We mould and assemble plastic toys. Our shop-chain customers want a palm-sized camera quadcopter with propeller guards, flown indoors from a phone.

1. Volume is 100,000 a year. Factory cost is 12 US dollars at most, battery included.
2. Ready to fly, it fits within 175 x 175 mm in plan and 55 mm in height, and weighs 85 g at most.
3. It hovers for 0.13 hours (about 8 minutes) on one charge and draws no more than 15 W in hover.
4. The battery is 3.7 V nominal. The owner takes it out without tools and charges it on our USB charger, which accepts a BT2.0 battery plug.
5. Full thrust is at least 1.5 times the weight, so that a beginner can catch a fall.
6. Live video reaches a phone 20 m away indoors over 2.4 GHz WiFi. The view is set by hand anywhere from level to at least 20 degrees down, and stays there.
7. It survives a hard landing that puts 20 N upward on a single landing point.
8. At least 5 mm stays clear under the body, for carpets.
9. The guards keep the blades off a wall that the craft drifts against. If a propeller is blocked, all motors stop within half a second.
10. It must pass EN 71-1 for toys.
11. The owner can replace propellers and guards with no more than a small screwdriver.
12. Seasonal staff put it together with hand screwdrivers and soldering irons. Nothing may need adjusting or matching on the bench.
13. Moulds with moving side parts stop our presses more than anything else. Allow three such moulds at most.

## Design

**Lift and current**

I start at the mass limit. At 85 g and a thrust of 1.5 times the weight, each of four rotors must give 85 x 1.5 / 4 = 32 gf. A brushed coreless 8520 motor with a 58 mm propeller pressed straight on its shaft should give that at 25,000 rpm and 1.8 mN m, a figure still to be tested. At 0.95 mN m an ampere and 0.6 ohm this takes 1.9 A and 2.5 + 1.1 = 3.6 V. That is nearly all of a 3.7 V cell, so full thrust will fade as the cell runs down.

Brushless motors would leave more in hand, but each needs a three-phase controller, and the 12 dollars decide against them. A smaller geared motor adds gears and a second shaft with bearings at every corner. With direct drive, one transistor per motor is enough. A 45 mm propeller would make a smaller craft, but ideal hover power goes as one over the diameter. It would ask 29% more, straight off the flight time.

In hover I count on 19 gf a rotor at 19,100 rpm and 1.05 mN m, inside the motor's continuous 1.2. That is 2.1 W at the shaft and 0.7 W in the winding, or 11.3 W for four. Radio and controller add 0.9 W. I allow 15 W, or 4 A, to cover brushes, diodes and transistors. Then 0.13 hours takes 0.52 Ah, and a 700 mAh pouch, 42 x 24 x 9 mm and 17 g, has a quarter to spare.

The motors stand 62.5 mm from the centre, on arms at 45 degrees to the nose, so the camera looks out between the front rotors. The discs end 33.5 mm from the centre, clear of a waist that reaches 23 mm. A guard hoop of 32.5 mm radius makes the plan, along and across the nose, 2 x (44.2 + 32.5 + 0.65) = 155 mm.

**Three layers in the belly**

Cell, flight board and camera all want the middle. I stack them: camera housing from 6.3 to 19 mm above the floor, cell from 20.5 to 29.5, board at 36, under a dome that tops out at 44.7. Laying the cell behind the camera housing would save height. But it would move 17 g aft by 30 mm and the balance by 7 mm, and the rear rotors, 44 mm behind the centre, would carry 16% more than the mean. The height limit doesn't force that.

The cell slides in from the tail. Its tunnel is 25.2 x 9.7 mm at the front wall and widens aft, which gives the mould its draft and the pouch room to swell. A foam pad presses the cell back against two ribs in the door. The plug pair lies in a pocket below, and the leads turn in the door's 6 mm dish. A landing at 20 N shakes 71 g at 280 m/s². The same jolt along the craft makes the cell push on the door with 4.8 N. I therefore lock the door with a square tooth, 0.9 mm deep in a springy hasp cut from the bay's roof. A push cannot cam it open, and a fingernail lifts it.

The camera sits in a drum on two trunnions. Squeezed O-rings hold it where it is put, and lugs stop it at level and at 25 degrees down.

**A pod that is also a leg**

Each motor stands in an upright pod of the lower shell, which runs on down as a leg. The can rests near its edge on a seat in the pod, which keeps landing blows off the middle of its brush cap. The bore tapers to 8.42 mm and grips the lower part of the 8.5 mm can, ribs guide it above, and a lip on the guard's collar keeps it from climbing out.

The 20 N pass through a soft foot into a peg about 3.5 mm thick, at 2.1 MPa. The arm then sees bending: 310 N mm at 47 mm from the centre, where it is about 10 mm deep, and 610 N mm at 32 mm, where it is about 14. Two shells closed into a box suit this better than a flat plate with a cover, and they hide the wires. They work together mainly through screws and spigots at 29 and 48 mm along each arm, so I won't claim a stress for the joint.

The propeller's bore is 0.95 mm on a 1.0 mm shaft, held to 0.03 either way. Full torque needs 3.6 N of friction at the shaft's surface. With a friction coefficient of 0.25 that is a pressure of about 1.1 MPa over 4 mm of grip. Even the loosest fit should start well above that; how much of it the PP keeps as it creeps is to be tested.

**Shapes that open without slides**

At 100,000 a year every plastic piece but the foam pad is injection moulded. Shells and camera housing are ABS, for stiffness and for the screws. Guards, door and propellers are PP, because they bend. Feet are TPE.

The limit on side actions shapes a good deal. The lower shell needs them: a long slide for the bay and two short ones for the door's pivot holes. The door needs two for its ears. Everything else opens straight. The cooling slots in the pods would want slides all round, so I run them downward as open flutes and let the cavity shut on leaning flats of the core. The camera cover's vents cut through rounded shoulders for the same reason.

**Wires that seasonal staff can lay**

Motor leads leave the can at its bottom, rise in a bulge beside the can and are pushed into four notched ribs along the arm. No wire runs through the cell's tunnel: battery lead, camera lead and aerial have walled ways beside it. The board clamps the battery lead on a rib, so a tug doesn't reach the solder. Lamp plugs are of a smaller series than motor plugs and fit no motor socket. All 18 screws are 1.4 x 5.

In plain seats, lamps and camera would each need a drop of glue. So every lamp's hole has three flats, and the camera's seat four ribs, that reach up to 0.04 mm into what is pushed between them and grip it. The flats are ground on the mould's core pins, and can be ground deeper for a tighter grip. A looser one takes new pins.

A slide switch at the tail feeds the control electronics and the radio only. With it off, the motor transistors are held off, so it needn't carry 8 A. At full throttle a blocked motor draws about 3.7 / 0.6 = 6 A, while a healthy pair takes 4 A at most. In hover it draws less, so the controller compares the current in a shunt under each pair with what the motors' duties account for, and cuts all four motors after 0.1 s.

Assembly goes upward from the lower shell: motors, pad, lamps and wires, camera housing from below, board, upper shell with eight screws from below, guards, feet, propellers, then cell and door. For a new propeller the owner pulls off the old one and presses on the next. A guard takes one screw, but its propeller must come off first. A motor means opening the shells.

**What each need gets**

- Plan and height: met, 155 x 155 mm over the guards and 49.5 mm to the propeller hubs. That leaves 5.5 mm above them for the finger cage asked for below.
- Mass: met at the 71 g that I design for. My count piece by piece is nearer 75 g, which also passes; to be weighed, and again with the cage.
- Hover time and 15 W: to be tested; the sums above allow both, but without the cage.
- Thrust: 128 gf, 1.8 times 71 g or 1.7 times 75 g, on a fresh cell and without the cage; to be tested with it, and near the end of a charge.
- Battery: met. It is 3.7 V with a BT2.0 plug, and comes out without tools.
- View: met, level to 25 degrees. How well the rings hold it is to be tested.
- Video at 20 m: to be tested. The aerial reaches about 17 mm past the tail to help.
- 20 N landing: to be tested, for the arm joints.
- Ground clearance: met, 6.0 mm under the camera drum at any tilt.
- Guards against a drifting touch: not shown. By the sum below, the blades strike at 1 m/s, so the cage's rim must be stiffer or stand further out, and then be tested.
- Blocked propeller: set to 0.1 s; to be tested.
- EN 71-1: missed, as a finger can reach the blades, though their edges are blunt and 0.5 mm thick. The rest is to be tested with the cage on.
- Owner's spares: to be tested. A guard has just one screw, but both jobs depend on a propeller's tight bore letting go by hand.
- Hand assembly: met in that nothing is adjusted or matched, and no step needs glue besides screwdriver and iron. Motors and propellers still come in two hands that must go to the right corners. Whether the flats hold the thinnest lamps and the ribs the smallest cameras, and how hard the ribs may squeeze the camera, is to be tested.
- Side-action moulds: met, with two.
- Volume and cost: the moulds suit 100,000 a year. The price is not costed, so the 12 dollars aren't shown, and the parts list must be priced with the cage before release; brushed direct drive, a single screw size and plain moulds serve it.

I accept some weak spots, but not the first. The guards are light and cover only the outer half of each disc. At 1 m/s the craft carries 36 mJ, and stopping it within the 4.15 mm by which the hoop's outside stands beyond the blade tips would take about 9 N, more than a 1.2 mm PP spoke can stand. A hard bump will let the blade strike, and the blocked-rotor stop then protects the motor. For a child's finger or face that stop comes too late, so the guard must become a cage that keeps fingers out and still lets the owner change a propeller. Its mass and the thrust and hover power it costs have to be worked out, as at 85 g my 128 gf is only just 1.5 times the weight. Hover at 85 g, or 21 gf a rotor, already takes 4 x (2.5 + 0.9) + 0.9 = 14.5 W before brushes, diodes and transistors take their share. Motor plugs fit each other's sockets, and only lead colours and the test flight catch a swap. A broken hasp costs a whole lower shell.

The model that follows doesn't have the cage, and can't be released without it.

design.py (build123d, millimetres) builds the pieces and their assembly, and ends with product, the parts list, where each made piece names the folder of its shop programs. Its other words: bodies: what moves as one, the first standing still; joins: how the copies of a body hold; joints: a tree, each at 0 in the pose drawn; after: joints that move first; holds_by: the pair that keeps a setting, or hand, or load; stops: copies that meet at the end of a range; cables: drawn only; order: each copy with the way it comes from, and how far; show: about six seconds of the product at work; limbs: a latch, tab or flap that bends as part of its piece; yearly: how many are made in a year; spec: the ratings, loads, sizes and flows of such a product; drives: what moves each axis; balances: it walks, flies, swims or balances; tolerances: datums, sizes and fits that matter, by piece. Part 1 of 2:

FILE: design.py
"""WiFi: a toy camera quadcopter with four direct-drive rotors.

The shells are drawn in the craft's frame: X to the nose, Y to the left, Z up from the floor.
"""

import functools
from math import acos, cos, hypot, radians, sin, sqrt, tan

from build123d import *


# Layout
HEADING = 225  # of the nose
ARM = 62.5  # centre to motor axis
ARM_ANGLES = (45, 135, 225, 315)  # front left, rear left, rear right, front right
SEAM = 32.5  # where the two shells meet
WALL = 1.0
RIB = 1.1
DRAFT = 1.0
CORNER, BLEND, ROOT = 0.6, 0.5, 0.4  # the lower shell's inside corners: in the bay, where pods and bay meet the hull, and at the roots of bosses
SHUT_OFF = 3  # draft of the openings in which cavity and core shut on each other

# Hull: control points along an arm, of its back, its belly, and its rim toward the craft's side and toward its nose or tail
SPINE_X = (0, 8, 18, 31, 46, ARM)
BACK_Z = (44.7, 44.7, 43.5, 41.5, 37.5, 35.2)
BELLY_Z = (21, 21, 23.5, 27.5, 28.5, 29)
SIDE_RIM = ((15, 15), (19, 11), (21.5, 7.5), (32, 7.5), (46, 5), (ARM, 5.6))
END_RIM = ((16.5, 16.5), (20.5, 12.5), (23, 8.5), (33, 7.5), (46, 5), (ARM, 5.6))
FULL = 0.58  # how square the shoulders are

# Tapping screws 1.4 x 5, and their bosses
SCREW_D, SCREW_L, SCREW_HEAD = 1.4, 5, 2.7
PILOT_D, CLEAR_D, BOSS_D, WELL_D = 1.1, 1.6, 3.1, 3.1
WELL_OUTSIDE = 5.6
SHELL_SCREWS = (29, 48)  # along each arm
UPPER_RIB_Z = (38, 35.2)  # lower edges of the ribs at those screws
TAB_W = 1.3  # of the tabs that line up the shells at the waist
SPIGOT = 1.0  # the upper bosses stand so deep in the lower ones
JOINT_Z = (35.3, SEAM - SPIGOT)  # where the bosses of each screw bear on each other

# Motor 8520, pod and foot
MOTOR_D, MOTOR_L, MOTOR_Z, SHAFT_D, SHAFT_OUT = 8.5, 20, 19, 1.0, 5.8
GRIP = 0.04  # a seat is so much smaller than what is pressed into it; for lamps and camera, on each side
FOOT_D, FOOT_H = 5.7, 7.2
PEG_D, PEG_Z = 3.6, 2  # the leg's peg in the foot
POD_R, CAP_Z = 6.5, 37
POD_SIDE = ((POD_R, SEAM), (6.25, 26.5), (5.6, 20.5), (4.5, 16.8), (3.1, 13), (2.7, 10.5), (2.4, FOOT_H))
BORE_TOP = 26.5  # above it only ribs touch the can
SLOT_W, SLOT_TOP = 2.0, 25.7
RELIEF_W = 2.8  # of the leaning flats in the bore, behind the slots
DUCT_W, DUCT_AT, DUCT_Z = 4.4, 7.6, 15.4  # the bulge that takes the motor's leads up to the arm

# Lamps, 3 mm, shining down out of the arms
LAMP_AT, LAMP_Z, LAMP_D = 38.5, 31.2, 3.0

# Wires
WIRE_D, LAMP_WIRE_D, LINK_D, POWER_D, BEND = 0.6, 0.4, 0.5, 1.2, 3.05  # 28, 32, 30 and 22 AWG, and their bends in diameters
LANE_Y, LANE_W, LANE_Z = 3.45, 1.1, SEAM - 2  # a row of notches along each arm pinches the motor's pair below the rim
COMB, COMB_T, FENCE_TOP = (SHELL_SCREWS[0], 34, 43, SHELL_SCREWS[1]), 1.3, 35.5  # their places; the innermost goes on above the seam
QUARTERS = [(1, 1), (-1, 1), (-1, -1), (1, -1)]  # signs of X and Y for each arm

# Guard
GUARD_R, GUARD_Z, GUARD_CORNER = 32.5, 43.3, 4.5
HOOP_D, SPOKE_D, SPOKE_ROOT = 1.3, 1.2, 1.5
COLLAR_R, COLLAR_H, TAB_AT, TAB_R, TAB_SINK = 5.9, 1.6, 6.8, 2.3, 0.6
LIP, LIP_Z = 0.3, MOTOR_Z + MOTOR_L  # the collar reaches over the can's edge and keeps the motor in against its thrust

# Propeller: radius, chord, blade angle, thickness
PROP_Z, PROP_POSES = 46, (1, 0, 2, -3)
BLADE = ((1.0, 3.0, 28, 1.3), (4, 4.6, 27, 1.1), (8, 6.4, 24, 1.0), (13, 7.4, 21, 0.9), (18, 7.3, 18, 0.9), (23, 6.2, 15, 0.8), (26.3, 4.7, 13, 0.8), (28.1, 3.3, 12, 0.75), (29, 1.8, 12, 0.7))
BLADE_EDGE, CAMBER = 0.5, 0.03  # blunt edges
HUB_D, HUB_BELOW, HUB_ABOVE = 4.2, 5.7, 3.5
SHAFT_GRIP, BORE_BAND = 0.05, 0.03  # the bore is so much smaller than the motor's shaft, and is held within so much either way

# Cell, bay and tail
CELL_L, CELL_W, CELL_H, CELL_Z = 42, 24, 9, 20.5  # the whole pack, with its protection board
PULL_W, PULL_L, PULL_T = 8, 5.5, 0.2  # the end of its tape, to draw it out by
TUNNEL_W, TUNNEL_H = 25.2, 9.7  # at the front wall, where the bay is narrowest; at the pouch's middle it is 10.1 high, and lets that swell by a tenth
BAY_FRONT, BAY_HALF, BAY_Z, BAY_TOP, BAY_WALL = 18.1, 14.2, 19, 31.6, 1.2
TAIL_X, TAIL_FRONT, TAIL_HALF, TAIL_Z = -26.5, -14.4, 16.8, 8.3
TAIL_INSIDE, TAIL_FLOOR = 15.6, 1.5  # half the width between its side walls, and its floor
POCKET_FRONT = TAIL_FRONT - BAY_WALL - 0.05  # the pocket under the cell takes the plug and the slack of its leads
LEDGE_Y, LEDGE_Z, FUNNEL_L, FUNNEL_Z = 9.4, 17.5, 4, 18.6  # two ledges carry the bay's floor and sides to the mouth, and flare there
CELL_X = TAIL_X + CELL_L / 2  # a foam pad presses it against the door's ribs
WAY_Y, POWER_WAY, LINK_WAY = 14.15, (-22, POCKET_FRONT - 0.1, 1.6), (-14.3, -3.5, 1.9)  # upright wire ways, walled off from the cell: inner side; x from, x to and width
AERIAL_Y, AERIAL_D, AERIAL_TIP = -5.7, 0.8, (-43.3, -4, 32.3)

# Battery door, and the hasp in the bay's roof that locks it
DOOR_DEEP, DOOR_T, DOOR_HALF, DOOR_TOP, DOOR_EDGE = 6, 1.4, TAIL_HALF - 0.2, 30.4, 2.5  # dished, so that the cell's leads can turn in it
DOOR_SLOPE = ((TAIL_X - DOOR_DEEP, 25.2), (TAIL_X - 2, DOOR_TOP))  # it falls away under the hasp, for a nail
STOP_Y, STOP_Z = 10.3, 21.5  # ribs that bear on the cell beside its leads
HINGE_IN, PIVOT_D, PIVOT_L, PIVOT_RAMP, DOOR_OPEN = 3.9, 2.4, 1.2, 40, 90  # round pivots snap into closed holes
HINGE_X, HINGE_Z = TAIL_X + HINGE_IN, TAIL_Z + HINGE_IN
EAR_Y, EAR_R, EAR_T, EAR_TIP, EAR_ROOT = TAIL_INSIDE - 0.2, 1.6, 1.45, 1.2, TAIL_X - DOOR_DEEP + DOOR_T
TOOTH_W, TOOTH_X, TOOTH_TOP = 3, TAIL_X - 1.8, BAY_TOP - 0.1  # its rear face is square, and 0.9 deep in the hasp
HASP_W, HASP_ROOT, HASP_TIP, HASP_SLIT, HASP_TOP = 6.4, -14.5, TOOTH_X - 1.8, 1, BAY_TOP + 0.4  # its end is thicker
PAD_W, PAD_H, PAD_T, PAD_CORNER = 10, 5, 2, 1

# Flight board and its connectors
BOARD_END, BOARD_HALF, BOARD_T, BOARD_Z = 19, 14.5, 0.8, 36
BOARD_NOTCH = (-15.2, -9.7)  # the camera lead comes up through this corner
BOARD_SCREWS = [(x, y) for x in (12.7, -12.7) for y in (11.7, -11.7)]
PITCH, SOCKET_L, SOCKET_H, PLUG_L, PLUG_H = 1.2, 4.5, 1.55, 3.5, 1.1  # Molex Pico-EZmate
SUR_PITCH, SUR_W, SUR_L, SUR_H, SUR_OUT = 0.8, 3.8, 2.7, 1.75, 1.2  # JST SUR, and how far its plug stands out: a lamp's plug fits no motor's socket
SOCKET_Y, MOTOR_SOCKET_X, LAMP_SOCKET_X, LAMP_SOCKET_Y = 11.4, 2.7, 8.1, 11.1
LINK_SOCKET = (-14.8, -6.2)
POWER_HOLES = ((-13.9, 5.8), (-17.1, 7.3))  # plus, minus
POWER_HOLE_D, BOARD_CORNER = 1.1, 1
SADDLE_X, SADDLE_Y, SADDLE_GAP = (-19, -15), 10.3, 1  # the board clamps the battery lead on this rib, and no pull reaches the solder
POWER_W, POWER_H, POWER_L = 7.6, 3.2, 6  # BT2.0 plug pair, its outline only
POWER_AT = (-23.6, -1, TAIL_Z + TAIL_FLOOR + POWER_H / 2 + 0.06)  # it lies loose in the pocket's mouth

# Slide switch SS12D00 under the board's rear edge; its knob stands out at the tail
SWITCH_X, SWITCH_L, SWITCH_H, KNOB, KNOB_L, THROW = -20.8, 8.6, 3.6, 1.5, 4, 2
SWITCH_Z = BOARD_Z - SWITCH_H / 2
SWITCH_PINS, SWITCH_HOLE_D = [(SWITCH_X + SWITCH_H + 1.2, y) for y in (2.5, 0, -2.5)], 0.8
LAND_W, LAND_L, LAND_TOE = 1.4, 2.2, 1.2  # both ends of its frame are soldered to lands under the board, which take the finger's force off the pins

# Camera housing, WiFi module and camera head
CASE_REAR, CASE_FRONT, CASE_HALF, CASE_Z, CASE_SHOULDER, CASE_WALL = -14.2, 11, 16, 6.3, 5, 1.15
VENTS, VENT_PITCH, VENT_W, VENT_X = 8, 2.4, 1.2, -3.2
CASE_SCREWS = [(-1.5, 7.7), (-1.5, -7.7)]
LEAD_SLOT = (VENT_X - 2.5 * VENT_PITCH, VENT_X - 0.5 * VENT_PITCH)  # three vents on the right are one, under the wire way
WIFI_L, WIFI_W, WIFI_T, WIFI_Z, WIFI_X = 21, 24, 0.8, 10.2, -1.9
WIFI_SOCKET = (-7, -8.6)
HEAD_X, HEAD_Z, HEAD_R, HEAD_HALF = 17.8, 12.3, 6.3, 8.0
CHEEK_Y, CHEEK_T, CHEEK_FRONT = 9.1, 1.8, 24
TILT, TILT_RANGE = 10, 25  # below level: as set, and at most
TRUNNION_D, LUG_L, LUG_H, HEAD_END = 2.5, 9.3, 2.6, 1.45  # the last is the wall at the drum's ends
CORD, SQUEEZE, RING_SEAT = 1, 0.2, 1.1  # O-rings 2.5 x 1 on the trunnions
RING_Y = CHEEK_Y - CHEEK_T / 2 + RING_SEAT / 2
SNOUT_D, SNOUT_L, LENS_D = 7.6, 7.3, 5.4
HOLDER, HOLDER_L, HOLDER_X = 8, 4.5, 3  # the camera module's body

UP = (Align.CENTER, Align.CENTER, Align.MIN)
DOWN = (Align.CENTER, Align.CENTER, Align.MAX)


def slope(angle):
    return tan(radians(angle))


def turned(*outline):
    """A solid of revolution about Z from (r, z) corners; it is closed along the axis."""
    with BuildPart() as part:
        with BuildSketch(Plane.XZ):
            Polygon((0, outline[0][1]), *outline, (0, outline[-1][1]), align=None)
        revolve(axis=Axis.Z)
    return part.part


def pin(d, z0, z1, draft=DRAFT):
    """A round boss or core pin, d across at its tip z1, growing toward its root z0."""
    return turned((d / 2 + abs(z1 - z0) * slope(draft), z0), (d / 2, z1))


def post(d, z0, z1, draft=DRAFT):
    """A boss as pin() gives it, with its root rounded into the face at z0."""
    way, r = 1 if z1 > z0 else -1, d / 2 + abs(z1 - z0) * slope(draft)
    with BuildPart() as part:
        with BuildSketch(Plane.XZ) as section:
            Polygon(*[(0, z0 - way * 0.2), (r + ROOT, z0 - way * 0.2), (r + ROOT, z0), (r, z0), (d / 2, z1), (0, z1)][::way], align=None)
            fillet(section.vertices().sort_by_distance((r, z0))[0], ROOT)
        revolve(axis=Axis.Z)
    return part.part


def block(x0, x1, y0, y1, z0, z1, draft=0.0, corner=0.0):
    """A box that has these sizes at z0 and narrows toward z1."""
    long, wide, high, way = abs(x1 - x0), abs(y1 - y0), abs(z1 - z0), 1 if z1 > z0 else -1
    less = high * slope(draft)
    with BuildPart() as part:
        with Locations(((x0 + x1) / 2, (y0 + y1) / 2, (z0 + z1) / 2)):
            Wedge(long, high, wide, less, less, long - less, wide - less, rotation=(90 * way, 0, 0))
        if corner:
            fillet([e for e in part.edges() if abs((e % 0).Z) > 0.5], corner)
    return part.part


def bar(x0, x1, y0, y1, z0, z1, draft=0.5):
    """A box that has these sizes at x0 and narrows toward x1."""
    return Plane.YZ * block(y0, y1, z0, z1, x0, x1, draft)


def drop(radius, tip, z):
    """The plan of a pod's top and of a guard's collar: a circle about the motor, drawn out toward the screw on the arm."""
    c = (radius - tip) / TAB_AT
    s = sqrt(1 - c * c)
    with BuildSketch(Plane.XY.offset(z)) as plan:
        with BuildLine():
            big = ThreePointArc((-radius * c, radius * s), (radius, 0), (-radius * c, -radius * s))
            small = ThreePointArc((-TAB_AT - tip * c, tip * s), (-TAB_AT - tip, 0), (-TAB_AT - tip * c, -tip * s))
            Line(big @ 0, small @ 0)
            Line(big @ 1, small @ 1)
        make_face()
    return plan.sketch


def arms(radius=0.0):
    return PolarLocations(radius, 4, ARM_ANGLES[0])


def flank(rim, crest, inset, base):
    """Control points of half an arm, from its rim at z = base over the shoulder to its crest."""
    way = 1 if crest[0] > SEAM else -1
    rows = []
    for k, (x, z) in enumerate(zip(SPINE_X, crest)):
        bend = 1 < k < len(rim) - 1
        along = (Vector(rim[k + 1]) - Vector(rim[k - 1]) if bend else Vector(1, 0) if k > 1 else Vector(1, -1)).normalized()
        fall = (crest[k + 1] - crest[k - 1]) / (SPINE_X[k + 1] - SPINE_X[k - 1]) if bend else 0
        inward = Vector(along.Y, -along.X)
        edge = Vector(*rim[k], base) + inward * inset
        top = Vector(x, 0, z - way * inset * hypot(1, fall))
        rise, out = FULL * (top.Z - base), (edge - top) * FULL
        rows.append([edge, edge + Vector(0, 0, rise) + inward * abs(rise) * slope(2), top + Vector(out.X, out.Y, out.X * fall), top])
    # The second row leaves the waist square to it, so that neighbouring arms run into each other without a crease.
    waist, at_rim, at_crest = rows[0], rim[1][0] - rim[0][0], SPINE_X[1] / 2
    lean = at_crest / 3 / (waist[3].X - waist[2].X)
    rows[1] = [p + Vector(1, -1) * (at_rim + (at_crest - at_rim) * j / 3) + (p - waist[max(j - 1, 0)]) * (lean * j) for j, p in enumerate(waist)]
    return rows


@functools.cache
def hull(way, inset=0.0):
    """The four-armed body above (1) or below (-1) the seam. With an inset it is the room inside, and reaches a little past the seam."""
    crest, base = BACK_Z if way > 0 else BELLY_Z, SEAM - way * 0.3 * bool(inset)
    faces = []
    for angle in ARM_ANGLES:
        for side in (1, -1):
            rim = SIDE_RIM if (angle + 45 * side) % 180 else END_RIM
            faces.append(Face.make_bezier_surface([[Vector(p.X, side * p.Y, p.Z).rotate(Axis.Z, angle) for p in row] for row in flank(rim, crest, inset, base)]))
    edges = [e for f in faces for e in f.edges()]
    rims = [e for e in edges if all(abs((e @ t).Z - base) < 1e-6 for t in (0, 0.5, 1))]
    for angle in ARM_ANGLES:
        out = Vector(1, 0).rotate(Axis.Z, angle)
        tip = [e for e in edges if all(abs((e @ t).dot(out) - ARM) < 1e-4 for t in (0, 0.5, 1))]
        rims.append(Edge.make_line(*(min(e @ 0, e @ 1, key=lambda p: abs(p.Z - base)) for e in tip)))
        faces.append(Face(Wire([*tip, rims[-1]])))
    return Solid(Shell([*faces, Face(Wire(rims))])).fix()


ROOM = 1.03 * WALL  # inset of the hull's control points that leaves the wall


@functools.cache
def make_upper_shell():
    roof = CAP_Z - WALL
    with BuildPart() as cap:
        loft([drop(POD_R, TAB_R + 0.4, SEAM), drop(POD_R - 0.25, TAB_R + 0.15, CAP_Z)], ruled=True)
        fillet(cap.edges().group_by(Axis.Z)[-1], 0.4)
    with BuildPart() as room:
        add(hull(1, ROOM))
        with arms(ARM):
            add(turned((POD_R - WALL + 0.05, SEAM - 1), (POD_R - WALL - 0.2, roof)))
        for at, boss_z, rib_z in zip(SHELL_SCREWS, JOINT_Z, UPPER_RIB_Z):  # screw bosses, each tied to the walls by a rib
            with arms(at):
                add(pin(BOSS_D + 0.02, BACK_Z[0], boss_z + SPIGOT * (boss_z > SEAM), 0.5), mode=Mode.SUBTRACT)
                add(block(-RIB / 2 - 0.05, RIB / 2 + 0.05, -12, 12, BACK_Z[0], rib_z, 0.5), mode=Mode.SUBTRACT)
        with arms(ARM - TAB_AT):
            add(pin(BOSS_D, CAP_Z, SEAM + 0.3), mode=Mode.SUBTRACT)
    with BuildPart() as shell:
        add(hull(1))
        with arms(ARM):
            add(cap.part)
        add(room.part, mode=Mode.SUBTRACT)
        for at, boss_z in zip(SHELL_SCREWS, JOINT_Z):
            with arms(at):
                add(turned((BOSS_D / 2 - 0.3, boss_z), (BOSS_D / 2, boss_z + 0.3), (BOSS_D / 2, boss_z + SPIGOT)))  # spigot
                add(pilot(boss_z, 1), mode=Mode.SUBTRACT)
        with arms(ARM - TAB_AT):
            add(pin(PILOT_D, SEAM, CAP_Z + 1, 0), mode=Mode.SUBTRACT)
        with arms(ARM):
            add(pin(MOTOR_D + 0.2, roof - 0.5, CAP_Z + 1, 0), mode=Mode.SUBTRACT)
        add(knob_notch(), mode=Mode.SUBTRACT)
    return shell.part


def knob_notch():
    """The opening for the switch's knob, from the seam up."""
    half = (KNOB + THROW) / 2 + 0.5
    return block(SWITCH_X - KNOB_L, SWITCH_X, -half, half, SEAM - 0.2, SWITCH_Z + KNOB / 2 + 0.4, 3)


def pilot(z, way, deep=SCREW_L - 0.2):
    """The cored hole for a tapping screw, with a lead-in, from a boss's face at z."""
    return turned((PILOT_D / 2 + 0.2, z - way * 0.1), (PILOT_D / 2 + 0.2, z), (PILOT_D / 2, z + way * 0.25), (PILOT_D / 2 - deep * slope(0.5), z + way * deep))


@functools.cache
def duct(inset=0.0):
    """The bulge on a pod's inner side, or the way for the leads in it; the arm comes from -X."""
    with BuildPart() as part:
        add(block(inset - DUCT_AT, 0.5, inset - DUCT_W / 2, DUCT_W / 2 - inset, SEAM - 1, DUCT_Z + inset, DRAFT))
        fillet(part.edges().filter_by(Axis.Y).group_by(Axis.Z)[0].sort_by(Axis.X)[0], 4 - inset)
        sides = [f for f in part.faces() if abs(f.normal_at().Y) > 0.9]
        fillet([e for f in sides for e in f.edges() if e.center().X < -1 and e.center().Z < SEAM - 2], 1.6 - inset)
    return part.part


@functools.cache
def pod_outside():
    with BuildPart() as part:
        with BuildSketch(Plane.XZ) as section:
            with BuildLine():
                Spline(*POD_SIDE)
                Polyline(POD_SIDE[-1], (PEG_D / 2, FOOT_H), (PEG_D / 2 - 0.05, PEG_Z + 0.5), (PEG_D / 2 - 0.5, PEG_Z), (0, PEG_Z), (0, SEAM), POD_SIDE[0])
            make_face()
            fillet(section.vertices().sort_by_distance((PEG_D / 2, FOOT_H))[0], ROOT - 0.1)
        revolve(axis=Axis.Z)
    return Rot(0, 0, 180) * part.part


@functools.cache
def pod_room():
    """The motor's seat and bore, the hollow of the leg and the duct."""
    bore = (MOTOR_D - GRIP) / 2
    with BuildPart() as part:
        add(turned((POD_R - WALL + 0.05, SEAM + 0.3), (POD_R - WALL - 0.2, BORE_TOP + 1.2), (bore + 0.055, BORE_TOP), (bore - 0.018, MOTOR_Z), (2.9, MOTOR_Z), (2.8, 16.6), (2.0, 13), (1.5, FOOT_H + 1.2)), rotation=(0, 0, 180))
        fillet(part.edges().group_by(Axis.Z)[0], CORNER)
        add(duct(WALL))
        add(pod_reliefs())
    return part.part


@functools.cache
def pod_reliefs():
    """A flat in the bore behind each slot. It leans, and with it the slot's inner edge."""
    with BuildPart() as flat:
        add(block(1, POD_R, -RELIEF_W / 2 - 0.05, RELIEF_W / 2 + 0.05, BORE_TOP + 1.1, MOTOR_Z, 0.5))
        split(bisect_by=Plane((MOTOR_D / 2, 0, MOTOR_Z), z_dir=(-1, 0, slope(SHUT_OFF))))
        fillet(flat.faces().sort_by(Axis.X)[-1].edges().sort_by(SortBy.LENGTH)[-2:], ROOT - 0.1)
    with BuildPart() as part, PolarLocations(0, 4, 45):
        add(flat.part)
    return part.part


@functools.cache
def pod_slots():
    """Four round-topped flutes, open downward, that break through to the motor's can."""
    with BuildPart() as flute:
        with BuildSketch(Plane.YZ.offset(MOTOR_D / 2 - 0.5)):
            with BuildLine():
                top = ThreePointArc((-SLOT_W / 2 + 0.1, SLOT_TOP - 0.8), (0, SLOT_TOP), (SLOT_W / 2 - 0.1, SLOT_TOP - 0.8))
                Polyline(top @ 1, (SLOT_W / 2 + 0.15, 14), (-SLOT_W / 2 - 0.15, 14), top @ 0)
            make_face()
        extrude(amount=4, dir=(1, 0, 0))
        split(bisect_by=Plane((MOTOR_D / 2 - 0.15, 0, SLOT_TOP), z_dir=(1, 0, -slope(1.5))))
    with BuildPart() as part, PolarLocations(0, 4, 45):
        add(flute.part)
    return part.part


def bay():
    """The battery bay and the deeper tail behind it, as the belly shows them."""
    lean = (BAY_TOP - TAIL_Z) * slope(0.5)
    with BuildPart() as part:
        with BuildSketch(Plane.YZ.offset(TAIL_X)):
            Polygon((-TAIL_HALF, TAIL_Z), (TAIL_HALF, TAIL_Z), (TAIL_HALF + lean, BAY_TOP), (-TAIL_HALF - lean, BAY_TOP), align=None)
        extrude(amount=TAIL_FRONT - TAIL_X + 1)
        split(bisect_by=Plane((TAIL_FRONT, 0, BAY_Z), z_dir=(-1, 0, slope(0.5))))
        fillet(part.edges().filter_by(Axis.Y).group_by(Axis.Z)[0].sort_by(Axis.X)[0], HINGE_IN + 0.2)
        add(block(TAIL_X + 3, BAY_FRONT + 0.2, -BAY_HALF - 0.2, BAY_HALF + 0.2, BAY_TOP, BAY_Z, DRAFT, 1.5))
        fillet(part.edges().sort_by_distance((TAIL_FRONT, 0, BAY_Z))[0], CORNER)
        add(block(TAIL_FRONT - 0.6, LINK_WAY[1] + BAY_WALL + 0.1, -BAY_HALF + 1, -WAY_Y - LINK_WAY[2] - BAY_WALL - 0.1, BAY_TOP, BAY_Z, DRAFT))  # round the camera lead's way
    return part.part


@functools.cache
def bay_inside():
    """What stands of the bay inside the hull; its draft runs the other way."""
    with BuildPart() as part:
        add(block(TAIL_X, BAY_FRONT + 0.25, -BAY_HALF - 0.25, BAY_HALF + 0.25, BAY_Z, BAY_TOP, DRAFT, 1.5))
        add(block(TAIL_X - 3, TAIL_FRONT + 0.2, -TAIL_HALF - 0.45, TAIL_HALF + 0.45, BAY_Z, BAY_TOP, DRAFT))
        add(block(TAIL_FRONT - 1, LINK_WAY[1] + BAY_WALL + 0.2, -BAY_HALF + 1, -WAY_Y - LINK_WAY[2] - BAY_WALL - 0.2, BAY_Z, BAY_TOP, DRAFT))
    return part.part


def taper(x):
    """How much each face of the cell's tunnel has opened at x, by its draft."""
    return (BAY_FRONT - BAY_WALL - x) * slope(0.5)


@functools.cache
def tunnel():
    """The room for the cell, with a funnel at its mouth, and the pocket under it; both open aft."""
    inner, throat, front = TAIL_INSIDE, TAIL_X + FUNNEL_L, BAY_FRONT - BAY_WALL
    sections = [(TAIL_X, inner, FUNNEL_Z), *((x, TUNNEL_W / 2 + taper(x), CELL_Z - taper(x)) for x in (throat, front))]
    with BuildPart() as pocket:
        add(bar(TAIL_X, POCKET_FRONT, -inner, inner, TAIL_Z + TAIL_FLOOR, LEDGE_Z))
        fillet([e for e in pocket.edges() if e.center().X > TAIL_X + 0.1 and e.center().Z < LEDGE_Z - 1], CORNER)
    with BuildPart() as part:
        for x, half, floor in sections:
            with BuildSketch(Plane.YZ.offset(x)), Locations((0, floor)):
                Rectangle(2 * half, CELL_Z + TUNNEL_H + taper(x) - floor, align=(Align.CENTER, Align.MIN))
        loft(ruled=True)
        fillet([e for e in part.edges() if e.center().X > TAIL_X + 0.1 and abs(e.center().X - throat) > 0.1], CORNER)
        add(pocket.part)
        add(bar(TAIL_X, POCKET_FRONT, -LEDGE_Y, LEDGE_Y, LEDGE_Z - 1, CELL_Z + 1))
        seat = HASP_TIP - 1  # the door's seat between the rear arms, and under the hasp
        add(bar(seat, TAIL_X, -TAIL_HALF - 0.15, TAIL_HALF + 0.15, TAIL_Z + TAIL_FLOOR, CELL_Z + TUNNEL_H + taper(seat)))
        add(block(TAIL_X - 1, TAIL_X + 1.5, -inner + 0.1, inner - 0.1, TAIL_Z - 1, TAIL_Z + 2))  # the floor ends short of the door's sweep
        for side in (1, -1):  # and of its ears'
            add(bar(TAIL_X - 1, HINGE_X + EAR_R + 0.45, side * (inner - 0.02), side * (EAR_Y - EAR_T - 0.5), TAIL_Z - 1, TAIL_Z + 2 + CORNER))
    return part.part


@functools.cache
def roof_openings():
    """All that goes down through the bay's roof: a window, the wire ways, and the slits and the eye of the hasp."""
    top, under = BAY_TOP + 0.1, CELL_Z + TUNNEL_H - 0.2
    with BuildPart() as part:
        add(block(-8, 9, -8, 8, top, under, 3, 2))
        for side in (1, -1):  # the left way takes the battery lead; the right one only keeps the wall even
            add(block(*POWER_WAY[:2], side * WAY_Y, side * (WAY_Y + POWER_WAY[2]), top, LEDGE_Z - 0.2, 0.5, CORNER))
            add(block(HASP_TIP - 1, HASP_ROOT, side * (HASP_W / 2 - 0.1), side * (HASP_W / 2 + HASP_SLIT + 0.1), SEAM + 0.1, under, DRAFT))
        add(block(*LINK_WAY[:2], -WAY_Y, -WAY_Y - LINK_WAY[2], top, BAY_Z - 0.2, 0.5, CORNER))
        add(block(TAIL_X + 1.6, SWITCH_X, -HASP_W / 2, HASP_W / 2, SEAM + 0.1, BAY_TOP))  # the hull's rim gives way, so that the hasp can lift
        add(block(TOOTH_X - 0.1, TAIL_X + 0.3, -TOOTH_W / 2 - 0.3, TOOTH_W / 2 + 0.3, HASP_TOP + 0.1, under))
    return part.part


def comb(side):
    """Ribs on one side of an arm, each with a notch for the wires."""
    with BuildPart() as part:
        for x in COMB:
            add(block(x - COMB_T / 2 - 0.12, x + COMB_T / 2 + 0.12, side * 1.1, side * 12, BELLY_Z[0], SEAM + 1, 0.5))
        add(block(0, ARM, side * (LANE_Y - LANE_W / 2 - 0.04), side * (LANE_Y + LANE_W / 2 + 0.04), SEAM + 2, LANE_Z, 0.5), mode=Mode.SUBTRACT)
    return part.part


def well(boss_z):
    """The recess from below for a shell screw's head, the screw's hole, and the socket for the upper shell's boss."""
    floor = boss_z - WALL
    return turned((WELL_D / 2 + 0.15, BELLY_Z[0]), (WELL_D / 2, floor), (CLEAR_D / 2, floor), (CLEAR_D / 2, boss_z), (BOSS_D / 2 + 0.1, boss_z), (BOSS_D / 2 + 0.14, boss_z + SPIGOT + 1))


def lamp_hole():
    """A lamp's hole through the belly. Three flats in it grip the round lamp."""
    with BuildPart() as hole:
        add(pin(LAMP_D + 0.1, BELLY_Z[0], LAMP_Z + 0.1, 0.6))
        with PolarLocations(0, 3):
            add(block(LAMP_D / 2 - GRIP, LAMP_D, -1, 1, LAMP_Z + 0.2, BELLY_Z[0] - 1, 0.5), mode=Mode.SUBTRACT)
    return hole.part


def creases(builder, where, shortest=0.0):
    """The edges along which a boss, pod or wall meets the hull's curved skin, chosen by their middle and their length."""
    faces = builder.faces()
    skin = {e for f in faces if f.geom_type == GeomType.BEZIER for e in f.edges()}
    return [e for f in faces if f.geom_type in (GeomType.PLANE, GeomType.CYLINDER, GeomType.CONE, GeomType.REVOLUTION) for e in f.edges() if e in skin and e.length > shortest and where(e.center())]


@functools.cache
def make_lower_shell():
    waist = hypot(*SIDE_RIM[0])
    along_bay = lambda p: p.X > TAIL_FRONT and p.Z < BAY_TOP - 0.1 and hypot(p.X, p.Y) < waist
    with BuildPart() as room:
        add(hull(-1, ROOM))
        for at in SHELL_SCREWS:  # screw wells and the lamps' sockets
            with arms(at):
                add(pin(WELL_OUTSIDE + 0.15, BELLY_Z[0], SEAM + 1, 0.5), rotation=(0, 0, -90), mode=Mode.SUBTRACT)
        with arms(LAMP_AT):
            add(pin(LAMP_D + 2 * WALL + 0.4, BELLY_Z[0], LAMP_Z, 0.5), rotation=(0, 0, -90), mode=Mode.SUBTRACT)
        fillet(creases(room, lambda p: hypot(p.X, p.Y) < ARM - POD_R and p.Z < SEAM), ROOT)
        add(bay_inside(), mode=Mode.SUBTRACT)
        fillet(creases(room, along_bay, 12), BLEND)
        with arms(ARM):
            add(pod_room())
            with PolarLocations(0, 3, -105, 315):  # ribs that grip the can
                add(block((MOTOR_D - GRIP) / 2, POD_R + 1, -RIB / 2 - 0.05, RIB / 2 + 0.05, BORE_TOP - 0.5, SEAM + 0.5, 0.55), mode=Mode.SUBTRACT)
        for at in SHELL_SCREWS:  # a rib ties each well to the walls
            with arms(at):
                add(block(-RIB / 2 - 0.07, RIB / 2 + 0.07, -12, 12, BELLY_Z[0], LANE_Z, 0.5), mode=Mode.SUBTRACT)
        for angle, (sx, sy) in zip(ARM_ANGLES, QUARTERS):
            add(comb(sx * sy), rotation=(0, 0, angle), mode=Mode.SUBTRACT)
        with PolarLocations(0, 2, 90):
            add(block(waist - 3.4, waist + 1, -TAB_W / 2 - 0.12, TAB_W / 2 + 0.12, BELLY_Z[0], SEAM + 1, 0.5), mode=Mode.SUBTRACT)
    with BuildPart() as pod:
        add([pod_outside(), duct()])
    with BuildPart() as shell:
        add(hull(-1))
        with arms(ARM):
            add(pod.part)
        fillet(creases(shell, lambda p: p.Z < SEAM - 0.1), BLEND)
        add(bay())
        fillet(creases(shell, along_bay, 12), BLEND)
        fillet(creases(shell, lambda p: TAIL_X < p.X < TAIL_FRONT and p.Z < BAY_TOP - 0.1 and abs(p.Y) < TAIL_HALF + 0.5, 8), BLEND)
        add(block(HASP_TIP, TAIL_X + 2, -HASP_W / 2 - 0.1, HASP_W / 2 + 0.1, HASP_TOP, DOOR_TOP, DRAFT))  # the hasp's end, over the door
        add(room.part, mode=Mode.SUBTRACT)
        add(tunnel(), mode=Mode.SUBTRACT)
        add(roof_openings(), mode=Mode.SUBTRACT)
        with arms(ARM):
            add(pod_slots(), mode=Mode.SUBTRACT)
        with arms(SHELL_SCREWS[0]):  # the inner wells rise above the seam
            add(pin(WELL_OUTSIDE, SEAM, JOINT_Z[0] + SPIGOT, 0.6))
        for angle, (sx, sy) in zip(ARM_ANGLES, QUARTERS):  # and a post beside each keeps the wires in
            y = sx * sy * (LANE_Y + LANE_W / 2 + 0.03)
            add(block(COMB[0] - COMB_T / 2, COMB[0] + COMB_T / 2, y, y + sx * sy * 1.4, SEAM, FENCE_TOP, 0.5), rotation=(0, 0, angle))
        for at, boss_z in zip(SHELL_SCREWS, JOINT_Z):
            with arms(at):
                add(well(boss_z), mode=Mode.SUBTRACT)
        with arms(LAMP_AT):
            add(lamp_hole(), mode=Mode.SUBTRACT)
        with PolarLocations(0, 2, 90):  # tabs that line up the upper shell at the waist
            add(block(waist - 3.3, waist - WALL - 0.25, -TAB_W / 2, TAB_W / 2, SEAM, SEAM + 1, DRAFT))
        with Locations(*BOARD_SCREWS):  # posts for the flight board
            add(post(BOSS_D, BAY_TOP, BOARD_Z))
            add(pilot(BOARD_Z, -1, SCREW_L - BOARD_T + 0.3), mode=Mode.SUBTRACT)
        add(block(*SADDLE_X, SADDLE_Y - 0.7, SADDLE_Y + 0.7, BAY_TOP - 0.2, BOARD_Z - SADDLE_GAP, DRAFT))
        with Locations(*CASE_SCREWS):  # posts for the camera housing
            add(post(BOSS_D, BAY_Z, WIFI_Z + WIFI_T, 0.5))
            add(pilot(WIFI_Z + WIFI_T, 1), mode=Mode.SUBTRACT)
        with Locations((HINGE_X, 0, HINGE_Z)):  # holes for the door's pivots
            Cylinder(PIVOT_D / 2 + 0.1, 2 * TAIL_HALF + 1, rotation=(90, 0, 0), mode=Mode.SUBTRACT)
        add(block(-hypot(*END_RIM[0]) - 2, -20, AERIAL_Y - 0.55, AERIAL_Y + 0.55, SEAM + 0.1, BAY_TOP, 3), mode=Mode.SUBTRACT)  # the aerial's notch
    return shell.part


@functools.cache
def door_dish(inset=0.0):
    """The door's outside; with an inset, the room in it."""
    (x0, z0), (x1, z1) = DOOR_SLOPE
    inward = Vector(z1 - z0, 0, x0 - x1).normalized()
    with BuildPart() as part:
        add(bar(TAIL_X + 0.3 * bool(inset), TAIL_X - DOOR_DEEP + inset, inset - DOOR_HALF, DOOR_HALF - inset, TAIL_Z + inset, DOOR_TOP - inset, DRAFT))
        split(bisect_by=Plane(Vector(x0, 0, z0) + inward * inset, z_dir=inward))
        fillet([e for e in part.edges() if e.center().X < TAIL_X - 0.01], DOOR_EDGE - inset)
    return part.part


def ear_notch(side):
    """The door's lower corner is open, so that the ear in it can bend."""
    return bar(TAIL_X + 1, EAR_ROOT, side * (EAR_Y - EAR_T - 1.4), side * (DOOR_HALF + 1), TAIL_Z - 1, HINGE_Z + EAR_R + 1.3, SHUT_OFF)


def tooth_plan():
    """The tooth's flanks; it narrows aft."""
    return bar(TAIL_X, TOOTH_X, -TOOTH_W / 2, TOOTH_W / 2, DOOR_TOP - 2 * DOOR_T, TOOTH_TOP + 1, SHUT_OFF)


@functools.cache
def make_battery_door():
    """Hinged at its foot on two springy ears; a tooth on its top edge clicks into the hasp, which is lifted to open it."""
    with BuildPart() as tooth:
        with BuildSketch(Plane.XZ):
            Polygon((TOOTH_X, DOOR_TOP - DOOR_T), (TAIL_X, DOOR_TOP - DOOR_T / 2), (TAIL_X, DOOR_TOP), (TOOTH_X + 0.6, TOOTH_TOP), (TOOTH_X, TOOTH_TOP), align=None)
        extrude(amount=TOOTH_W, both=True)
        add(tooth_plan(), mode=Mode.INTERSECT)
    with BuildPart() as door:
        add(door_dish())
        add([door_dish(DOOR_T), ear_notch(1), ear_notch(-1)], mode=Mode.SUBTRACT)
        with BuildSketch(Plane.YZ.offset(EAR_ROOT)), Locations((0, 15.5)), GridLocations(3, 0, 7, 1):
            SlotOverall(6, 1.2, rotation=90)
        extrude(amount=-DOOR_T, mode=Mode.SUBTRACT)
        add(tooth.part)
        for side in (1, -1):
            add(bar(EAR_ROOT - 0.5, TAIL_X, side * STOP_Y - RIB / 2, side * STOP_Y + RIB / 2, STOP_Z, DOOR_TOP) & door_dish(DOOR_T / 2))
            add(door_ear() if side > 0 else door_ear().mirror(Plane.XZ))
    return door.part


@functools.cache
def door_ear():
    """The left ear with its pivot. Only the pivot's leading side is ramped: it snaps in, and a pull finds a square face."""
    with BuildPart() as pivot:
        with BuildSketch(Plane.XZ.offset(-EAR_Y)), Locations((HINGE_X, HINGE_Z)):
            Circle(PIVOT_D / 2)
        extrude(amount=PIVOT_L, dir=(0, 1, 0))
        split(bisect_by=Plane((HINGE_X + PIVOT_D / 2, EAR_Y + 0.1, 0), z_dir=(-slope(PIVOT_RAMP), -1, 0)))
    with BuildPart() as ear:
        with BuildSketch(Plane.XZ.offset(-EAR_Y)), Locations((HINGE_X, HINGE_Z)):
            Circle(EAR_R)
            Rectangle(HINGE_X - EAR_ROOT + 0.3, 2 * EAR_R, align=(Align.MAX, Align.CENTER))
        extrude(amount=EAR_T + 0.1, dir=(0, -1, 0))
        split(bisect_by=Plane((EAR_ROOT, EAR_Y - EAR_T, 0), z_dir=(EAR_TIP - EAR_T, HINGE_X + EAR_R - EAR_ROOT, 0)))
        add(pivot.part)
    return ear.part


def make_cell_pad():
    with BuildPart() as pad:
        with BuildSketch():
            RectangleRounded(PAD_W, PAD_H, PAD_CORNER)
        extrude(amount=PAD_T)
    return pad.part


@functools.cache
def case_body(way, inset=0.0):
    """The camera housing above (1) or below (-1) its seam, which lies at z = HEAD_Z; with an inset, the room in it."""
    high, past = (BAY_Z - HEAD_Z if way > 0 else HEAD_Z - CASE_Z) - inset, 0.3 * bool(inset)
    with BuildPart() as part:
        add(block(CASE_REAR + inset, CASE_FRONT - inset, -CASE_HALF + inset, CASE_HALF - inset, -past, high, DRAFT))
        fillet(part.edges().filter_by(Axis.X).group_by(Axis.Z)[-1], CASE_SHOULDER - inset)
        ends = [f for f in part.faces() if abs(f.normal_at().X) > 0.9]
        fillet([e for f in ends for e in f.edges() if e.center().Z > 0.1], 1.6 - inset)
    return Pos(0, 0, HEAD_Z) * (part.part if way > 0 else part.part.mirror(Plane.XY))


@functools.cache
def vents():
    with BuildPart() as part:
        for side in (1, -1):
            with Locations((VENT_X, 0)), GridLocations(VENT_PITCH, 0, VENTS, 1):
                add(block(-VENT_W / 2 - 0.05, VENT_W / 2 + 0.05, side * (CASE_HALF - CASE_SHOULDER - 0.5), side * (CASE_HALF + 1), BAY_Z + 0.5, HEAD_Z + 1.4, DRAFT))
        add(block(*LEAD_SLOT, -CASE_HALF + CASE_SHOULDER + 0.5, -CASE_HALF - 1, BAY_Z + 0.5, HEAD_Z + 1.4, DRAFT))
    return part.part


def lug_window(way):
    """The opening in the housing's front wall: the head's lugs stop against its edges."""
    tilt = radians(TILT_RANGE)
    edge = (HEAD_X - CASE_FRONT + CASE_WALL) * tan(tilt) + LUG_H / 2 / cos(tilt) if way > 0 else -LUG_H / 2
    return block(CASE_FRONT - 2.5, CASE_FRONT + 0.4, -HEAD_HALF - 0.2, HEAD_HALF + 0.2, HEAD_Z - way * 0.2, HEAD_Z + edge, SHUT_OFF)


def eyes():
    """The bearings for the head's trunnions. Each squeezes an O-ring, so that the head stays as it is set."""
    with BuildPart() as part, Locations((HEAD_X, 0, HEAD_Z)):
        Cylinder(TRUNNION_D / 2 + 0.1, 2 * CHEEK_Y + CHEEK_T + 1, rotation=(90, 0, 0))
        Cylinder(TRUNNION_D / 2 + CORD * (1 - SQUEEZE), 2 * RING_Y + RING_SEAT, rotation=(90, 0, 0))
    return part.part


def case_half(way):
    """What the two halves of the camera housing share: the shell, the cheeks for the head and the openings on the seam."""
    high = BAY_Z - HEAD_Z if way > 0 else HEAD_Z - CASE_Z
    with BuildPart() as cheek:
        add(block(CASE_FRONT - 3, CHEEK_FRONT, -CHEEK_T / 2, CHEEK_T / 2, 0, high, DRAFT))
        fillet(cheek.edges().filter_by(Axis.Y).group_by(Axis.Z)[-1].sort_by(Axis.X)[-1], 5)
    with BuildPart() as half:
        add(case_body(way))
        with Locations((0, CHEEK_Y, HEAD_Z), (0, -CHEEK_Y, HEAD_Z)):
            add(cheek.part if way > 0 else cheek.part.mirror(Plane.XY))
        add(case_body(way, CASE_WALL), mode=Mode.SUBTRACT)
        add([lug_window(way), eyes()], mode=Mode.SUBTRACT)
    return half.part


@functools.cache
def make_camera_cover():
    hole = (BOSS_D + 0.35) / 2
    with BuildPart() as cover:
        add(case_half(1))
        add(vents(), mode=Mode.SUBTRACT)
        with Locations(*CASE_SCREWS):
            add(turned((hole, BAY_Z - 2), (hole, BAY_Z - ROOT), (hole + 2 * ROOT, BAY_Z + ROOT)), mode=Mode.SUBTRACT)
    return cover.part


@functools.cache
def make_camera_tray():
    floor = CASE_Z + WALL / 2
    with BuildPart() as tray:
        add(case_half(-1))
        with Locations(*CASE_SCREWS):  # the screws clamp the WiFi module on these wells
            add(pin(WELL_D + 2 * WALL, floor, WIFI_Z))
            add(turned((WELL_D / 2 + 0.05, CASE_Z - 1), (WELL_D / 2, WIFI_Z - WALL), (CLEAR_D / 2, WIFI_Z - WALL), (CLEAR_D / 2, WIFI_Z + 1)), mode=Mode.SUBTRACT)
        for x in (CASE_REAR + 3.4, CASE_FRONT - 3.6):  # tabs that line up the cover
            for side in (1, -1):
                add(tab(x, side))
    return tray.part


def tab(x, side):
    with BuildPart() as part:
        with BuildSketch(Plane.YZ.offset(x - CASE_WALL / 2)):
            outline = [(CASE_HALF - 3.5, CASE_Z + 0.8), (CASE_HALF - 1.6, CASE_Z + 2.1), (CASE_HALF - 0.6, HEAD_Z - 2), (CASE_HALF - 0.6, HEAD_Z), (CASE_HALF - CASE_WALL - 0.1, HEAD_Z), (CASE_HALF - CASE_WALL - 0.4, HEAD_Z + 1), (CASE_HALF - 3.3, HEAD_Z + 1)]
            Polygon(*[(side * y, z) for y, z in outline[::side]], align=None)
        extrude(amount=CASE_WALL, dir=(1, 0, 0))
    return part.part


def head_window():
    """The opening over the snout."""
    return bar(HEAD_R + 1, -0.8, -3.2, 3.2, HOLDER / 2, HEAD_R + 2, SHUT_OFF)


@functools.cache
def make_camera_head():
    """A drum about Y that looks along X; it is open behind, where the camera module goes in."""
    back = -2.4
    with BuildPart() as room:
        add(bar(back - 1, HEAD_R, -HEAD_HALF + HEAD_END, HEAD_HALF - HEAD_END, -4.75, 4.75, DRAFT))
        with BuildSketch(Plane.XZ):
            Circle(HEAD_R - WALL)
            Rectangle(HEAD_R, 2 * (HEAD_R - WALL), align=(Align.MAX, Align.CENTER))
        extrude(amount=HEAD_HALF, both=True, mode=Mode.INTERSECT)
        add(bar(HEAD_R, HOLDER_X, -HOLDER / 2 - 0.2, HOLDER / 2 + 0.2, -HEAD_R, HEAD_R, DRAFT), mode=Mode.SUBTRACT)  # the camera's seat
        for side in (1, -1):  # two ribs on either side grip the camera and keep it square
            for z in (2, -2):
                add(bar(HEAD_R, -1, side * (HOLDER / 2 - GRIP - 0.03), side * HEAD_HALF, z - RIB / 2 - 0.05, z + RIB / 2 + 0.05), mode=Mode.SUBTRACT)
    with BuildPart() as head:
        with BuildSketch() as section:
            Polygon((0, -HEAD_HALF - 0.05), (HEAD_R, -HEAD_HALF + 0.1), (HEAD_R, HEAD_HALF - 0.1), (0, HEAD_HALF + 0.05), align=None)
            fillet(section.vertices().group_by(Axis.X)[-1], 0.6)
        revolve(axis=Axis.Y)
        split(bisect_by=Plane.YZ.offset(back))
        Cylinder(TRUNNION_D / 2, 2 * CHEEK_Y + CHEEK_T - 0.2, rotation=(90, 0, 0))
        add(Plane.YZ * turned((SNOUT_D / 2, 3), (SNOUT_D / 2 - 0.1, SNOUT_L - 0.5), (SNOUT_D / 2 - 0.6, SNOUT_L)))
        for side in (1, -1):  # stop lugs
            add(bar(back + 0.5, -LUG_L, side * (HEAD_HALF - 0.25), side * (HEAD_HALF - HEAD_END), -LUG_H / 2 - 0.05, LUG_H / 2 + 0.05))
        add(room.part, mode=Mode.SUBTRACT)
        bore = LENS_D / 2 + 0.05
        add(Plane.YZ * turned((bore + 0.3, HOLDER_X - 0.1), (bore, HOLDER_X + 0.3), (bore, SNOUT_L - WALL), (1.9, SNOUT_L - WALL), (2.05, SNOUT_L + 0.1)), mode=Mode.SUBTRACT)
        add(head_window(), mode=Mode.SUBTRACT)
    return head.part


def guard_height(r):
    """The guard's spokes leave the collar level and curve up to the hoop."""
    root = CAP_Z + COLLAR_H / 2
    return root + (GUARD_Z - root) * (max(r - COLLAR_R, 0) / (GUARD_R - COLLAR_R)) ** 2


@functools.cache
def make_guard():
    """About the motor's axis; the arm comes from -X."""
    root, bend = COLLAR_R - 0.8, GUARD_R - GUARD_CORNER
    corner = Vector(GUARD_CORNER, sqrt(bend**2 - GUARD_CORNER**2))
    sweep_to = Vector(-1, 0).get_angle(corner)
    lift = lambda p: Vector(p.X, p.Y, guard_height(hypot(p.X, p.Y)))
    plan = [Vector(0, root + (corner.Y - root) * k / 8) for k in range(8)]
    plan += [corner + Vector(-GUARD_CORNER, 0).rotate(Axis.Z, -sweep_to * k / 5) for k in range(6)]
    half = [lift(p) for p in plan]
    with BuildPart() as guard:
        extrude(drop(COLLAR_R, TAB_R, CAP_Z), COLLAR_H, dir=(0, 0, 1))
        fillet(guard.edges().group_by(Axis.Z)[-1], 0.3)
        with BuildLine() as hoop:
            end = half[-1]
            left = Spline(*half, tangents=((0, 1, 0), (end.Y, -end.X, 0)))
            ThreePointArc(end, (GUARD_R, 0, GUARD_Z), (end.X, -end.Y, end.Z))
            mirror(left, Plane.XZ)
        with BuildSketch(Plane(half[0], x_dir=(0, 0, 1), z_dir=(0, 1, 0))):
            Circle(HOOP_D / 2)
        sweep(path=hoop.wire())
        for k in range(9):  # the middle spoke deepens toward its root
            r = root + (GUARD_R - root) * k / 8
            with BuildSketch(Plane(lift(Vector(r, 0)), x_dir=(0, 1, 0), z_dir=(1, 0, 0))):
                Ellipse(SPOKE_D / 2, (SPOKE_ROOT + (SPOKE_D + 0.02 - SPOKE_ROOT) * (k / 8) ** 2) / 2)
        loft()
        can = MOTOR_D / 2
        add(turned((can + 0.9, CAP_Z + COLLAR_H), (can + 0.6, LIP_Z + 0.45)))
        add(turned((can + 0.35, CAP_Z - 0.01), (can + 0.08, CAP_Z + 0.3), (can + 0.05, LIP_Z - 0.3), (can - LIP, LIP_Z + 0.05), (can - LIP, LIP_Z + 1)), mode=Mode.SUBTRACT)
        with Locations((-TAB_AT, 0)):
            seat = CAP_Z + COLLAR_H - TAB_SINK
            add(turned((CLEAR_D / 2, CAP_Z - 1), (CLEAR_D / 2, seat), (SCREW_HEAD / 2 + 0.1, seat), (SCREW_HEAD / 2 + 0.15, seat + 1)), mode=Mode.SUBTRACT)
    return guard.part


def propeller(hand):
    """Hand 1 lifts when it turns anticlockwise, seen from above. The blades' plane is z = 0."""
    with BuildPart() as blade:
        for r, chord, angle, thick in BLADE:
            y, z, land = hand * chord / 2 * cos(radians(angle)), chord / 2 * sin(radians(angle)), BLADE_EDGE / 2
            with BuildSketch(Plane.YZ.offset(r)):
                with BuildLine():
                    upper = ThreePointArc((-y, -z + land), (0, CAMBER * chord + thick / 2), (y, z + land))
                    lower = ThreePointArc((-y, -z - land), (0, CAMBER * chord - thick / 2 + 1e-2), (y, z - land))
                    Line(upper @ 0, lower @ 0)
                    Line(upper @ 1, lower @ 1)
                make_face()
        loft()
    with BuildPart() as prop:
        with BuildSketch(Plane.XZ):
            with BuildLine():
                r = HUB_D / 2
                side = Polyline((0, HUB_ABOVE), (0, -HUB_BELOW), (r - 0.25, -HUB_BELOW), (r, -1.5), (r, 1.5))
                ThreePointArc((r, 1.5), (1.45, HUB_ABOVE - 0.6), (0.6, HUB_ABOVE))
                Line((0.6, HUB_ABOVE), side @ 0)
            make_face()
        revolve(axis=Axis.Z)
        with PolarLocations(0, 2):
            add(blade.part)
        bore, top = (SHAFT_D - SHAFT_GRIP) / 2, MOTOR_Z + MOTOR_L + SHAFT_OUT - PROP_Z
        add(turned((bore + 0.3, -HUB_BELOW), (bore, -HUB_BELOW + 0.4), (bore, top)), mode=Mode.SUBTRACT)
    return prop.part


@functools.cache
def make_propeller_ccw():
    return propeller(1)


@functools.cache
def make_propeller_cw():
    return propeller(-1)


def make_foot():
    r = FOOT_D / 2
    with BuildPart() as foot:
        with BuildSketch(Plane.XZ):
            with BuildLine():
                RadiusArc((0, 0), (r, r), -r)
                TangentArc((r, r), (r - 0.3, FOOT_H), tangent=(0, 1))
                Polyline((r - 0.3, FOOT_H), (PEG_D / 2 + 0.1, FOOT_H), (PEG_D / 2 - 0.1, FOOT_H - 0.4), (PEG_D / 2 - 0.15, PEG_Z), (0, PEG_Z), (0, 0))
            make_face()
        revolve(axis=Axis.Z)
    return foot.part


@functools.cache
def make_flight_board():
    with BuildPart() as board:
        with BuildSketch() as outline:
            x, y = BOARD_NOTCH
            Polygon((BOARD_END, -BOARD_HALF), (BOARD_END, BOARD_HALF), (-BOARD_END, BOARD_HALF), (-BOARD_END, y), (x, y), (x, -BOARD_HALF), align=None)
            fillet(outline.vertices(), BOARD_CORNER)
            with Locations(*BOARD_SCREWS):
                Circle(CLEAR_D / 2, mode=Mode.SUBTRACT)
            with Locations(*POWER_HOLES):
                Circle(POWER_HOLE_D / 2, mode=Mode.SUBTRACT)
            with Locations(*SWITCH_PINS):
                Circle(SWITCH_HOLE_D / 2, mode=Mode.SUBTRACT)
        extrude(amount=BOARD_T)
    return board.part


# Bought parts


def make_motor_can():
    """The can with its end cap, and the tube that carries the magnet and both bushes."""
    r = MOTOR_D / 2
    with BuildPart() as can:
        add(turned((r - 0.2, 0), (r, 0.2), (r, MOTOR_L - 0.4), (r - 0.4, MOTOR_L), (1.5, MOTOR_L), (1.3, MOTOR_L + 0.5)))
        add(pin(MOTOR_D - 1, 2, MOTOR_L - 1.2, 0), mode=Mode.SUBTRACT)
        add(pin(5.8, 5, MOTOR_L - 1, 0))  # magnet
        add(pin(SHAFT_D + 0.04, 1.5, MOTOR_L + 1, 0), mode=Mode.SUBTRACT)
    return can.part

def make_motor_rotor():
    """The shaft with the commutator and the cup of the coil."""
    r, top = SHAFT_D / 2, MOTOR_L + SHAFT_OUT
    return turned((r, 1.55), (r, 2.2), (0.9, 2.2), (0.9, 3.8), (3.55, 3.8), (3.55, MOTOR_L - 2), (3.1, MOTOR_L - 2), (3.1, 4.8), (r, 4.8), (r, top - 0.15), (r - 0.15, top))


def make_screw():
    with BuildPart() as screw:
        add(turned((0.15, -SCREW_L), (SCREW_D / 2, 1.1 - SCREW_L), (SCREW_D / 2, 0), (SCREW_HEAD / 2, 0), (SCREW_HEAD / 2, 0.65), (0.95, 1.15)))
        with Locations((0, 0, 0.5)):
            Box(1.5, 0.35, 1, align=UP, mode=Mode.SUBTRACT)
            Box(0.35, 1.5, 1, align=UP, mode=Mode.SUBTRACT)
    return screw.part


def make_lamp():
    with BuildPart() as lamp:
        Cylinder(1.9, 1, align=UP)
        Cylinder(LAMP_D / 2, 3.7, align=UP)
        with Locations((0, 0, 3.7)):
            Sphere(LAMP_D / 2)
        with GridLocations(2.5, 0, 2, 1):
            Box(0.5, 0.5, 2, align=DOWN)  # leads, cropped
    return lamp.part


def make_cell():
    with BuildPart() as cell:
        Box(CELL_L, CELL_W, CELL_H, align=UP)
        fillet(cell.edges().filter_by(Axis.X), 2)
        fillet(cell.faces().filter_by(Axis.X).edges(), 0.8)
        add(block(-CELL_L / 2, PULL_T - CELL_L / 2, -PULL_W / 2, PULL_W / 2, -PULL_L, 1))
    return cell.part


def make_switch_case():
    """With its three pins bent up into the board."""
    half, way = SWITCH_H / 2, (KNOB + THROW) / 2
    with BuildPart() as case:
        add(block(SWITCH_X, SWITCH_X + SWITCH_H, -SWITCH_L / 2, SWITCH_L / 2, SWITCH_Z - half, BOARD_Z))
        add(block(SWITCH_X + 0.35, SWITCH_X + 2.05, -way - 1.5, way + 1.5, SWITCH_Z - 1.25, SWITCH_Z + 1.25), mode=Mode.SUBTRACT)
        add(block(SWITCH_X, SWITCH_X + 1, -way, way, SWITCH_Z - KNOB / 2 - 0.05, SWITCH_Z + KNOB / 2 + 0.05), mode=Mode.SUBTRACT)
        for x, y in SWITCH_PINS:
            add(block(SWITCH_X + SWITCH_H, x + 0.15, y - 0.25, y + 0.25, SWITCH_Z - 0.15, SWITCH_Z + 0.15))
            add(block(x - 0.15, x + 0.15, y - 0.25, y + 0.25, SWITCH_Z, BOARD_Z + BOARD_T + 0.8))
    return case.part


def make_switch_knob():
    with BuildPart() as knob:
        add(block(SWITCH_X + 0.4, SWITCH_X + 2, -KNOB / 2 - 1.4, KNOB / 2 + 1.4, SWITCH_Z - 1.2, SWITCH_Z + 1.2))
        add(block(SWITCH_X - KNOB_L, SWITCH_X + 1, -KNOB / 2, KNOB / 2, SWITCH_Z - KNOB / 2, SWITCH_Z + KNOB / 2))
    return knob.part


def socket(ways):
    """Molex Pico-EZmate, on z = 0; the leads leave toward +Y."""
    with BuildPart() as part:
        Box(PITCH * ways + 1.8, SOCKET_L, SOCKET_H, align=UP)
        add(plug(ways, -GRIP / 2), mode=Mode.SUBTRACT)
    return part.part


def plug(ways, more=0.0):
    with BuildPart() as part:
        with BuildSketch(Plane.XY.offset(SOCKET_H - PLUG_H)):
            with Locations((0, (SOCKET_L - PLUG_L) / 2)):
                Rectangle(PITCH * ways + 0.4 + 2 * more, PLUG_L)
            with Locations((0, 0.6)):
                Rectangle(PITCH * ways + 1.1 + 2 * more, 0.8 + 2 * more)  # keys
        extrude(amount=PLUG_H)
    return part.part


def make_lamp_socket():
    """JST SUR with side entry, on z = 0; its mouth faces +Y."""
    with BuildPart() as part:
        Box(SUR_W, SUR_L, SUR_H, align=UP)
        add(lamp_nose(-GRIP / 2), mode=Mode.SUBTRACT)
    return part.part


def lamp_nose(more=0.0):
    with BuildPart() as part:
        with BuildSketch(Plane.XZ.offset(-SUR_L / 2)) as section:
            with Locations((0, SUR_H / 2)):
                Rectangle(SUR_W - 1.4 + 2 * more, SUR_H - 0.6 + 2 * more)
            chamfer(section.vertices().group_by(Axis.Y)[-1], 0.3)  # the key
        extrude(amount=SUR_L - 0.9)
    return part.part


def make_lamp_plug():
    with BuildPart() as part:
        with Locations((0, (SUR_L + SUR_OUT) / 2, SUR_H / 2)):
            Box(SUR_W, SUR_OUT, SUR_H - 0.35)
        add(lamp_nose())
    return part.part


def make_power_socket():
    """BT2.0; its mouth is at y = 0 and faces -Y."""
    with BuildPart() as part:
        Box(POWER_W, POWER_L + 1, POWER_H, align=(Align.CENTER, Align.MIN, Align.CENTER))
        add(power_nose(-GRIP / 2), mode=Mode.SUBTRACT)
    return part.part


def power_nose(more=0.0):
    with BuildPart() as part:
        with BuildSketch(Plane.XZ) as section:
            Rectangle(POWER_W - 2.6 + 2 * more, POWER_H - 1.1 + 2 * more)
            chamfer(section.vertices().group_by(Axis.X)[0], 0.6)  # the key
        extrude(amount=-3.5)
    return part.part


def make_power_plug():
    with BuildPart() as part:
        Box(POWER_W - 2.2, POWER_L - 1.5, POWER_H - 0.1, align=(Align.CENTER, Align.MAX, Align.CENTER))
        add(power_nose())
    return part.part


def make_wifi_module():
    """The module's board with its shield can; the origin is under the craft's centre."""
    with BuildPart() as module:
        with BuildSketch():
            with Locations((WIFI_X, 0)):
                RectangleRounded(WIFI_L, WIFI_W, 1)
            with Locations(*CASE_SCREWS):
                Circle(CLEAR_D / 2, mode=Mode.SUBTRACT)
        extrude(amount=WIFI_T)
        add(block(-8, 4, -4.5, 4.5, WIFI_T, WIFI_T + 2))
        add(block(5, 7.8, -4, 4, WIFI_T, WIFI_T + 1.1))  # socket for the camera's flat lead
    return module.part


def make_camera_module():
    """It looks along Z, from the head's axis."""
    with BuildPart() as camera:
        add(block(-HOLDER / 2, HOLDER / 2, -HOLDER / 2, HOLDER / 2, HOLDER_X - HOLDER_L, HOLDER_X))
        add(turned((LENS_D / 2, HOLDER_X), (LENS_D / 2, SNOUT_L - WALL - 0.4), (LENS_D / 2 - 0.3, SNOUT_L - WALL - 0.1)))
    return camera.part


def make_friction_ring():
    with BuildPart() as ring:
        Torus((TRUNNION_D + CORD) / 2, CORD / 2)
    return ring.part


# Places

CRAFT = Rot(0, 0, HEADING)
ARM_FRAMES = [CRAFT * Rot(0, 0, angle) for angle in ARM_ANGLES]
PODS = [frame * Pos(ARM, 0, 0) for frame in ARM_FRAMES]
HEAD = CRAFT * Pos(HEAD_X, 0, HEAD_Z) * Rot(0, TILT, 0)
PROPS = [pod * Pos(0, 0, PROP_Z) * Rot(0, 0, pose - angle) for pod, angle, pose in zip(PODS, ARM_ANGLES, PROP_POSES)]

DECK = BOARD_Z + BOARD_T
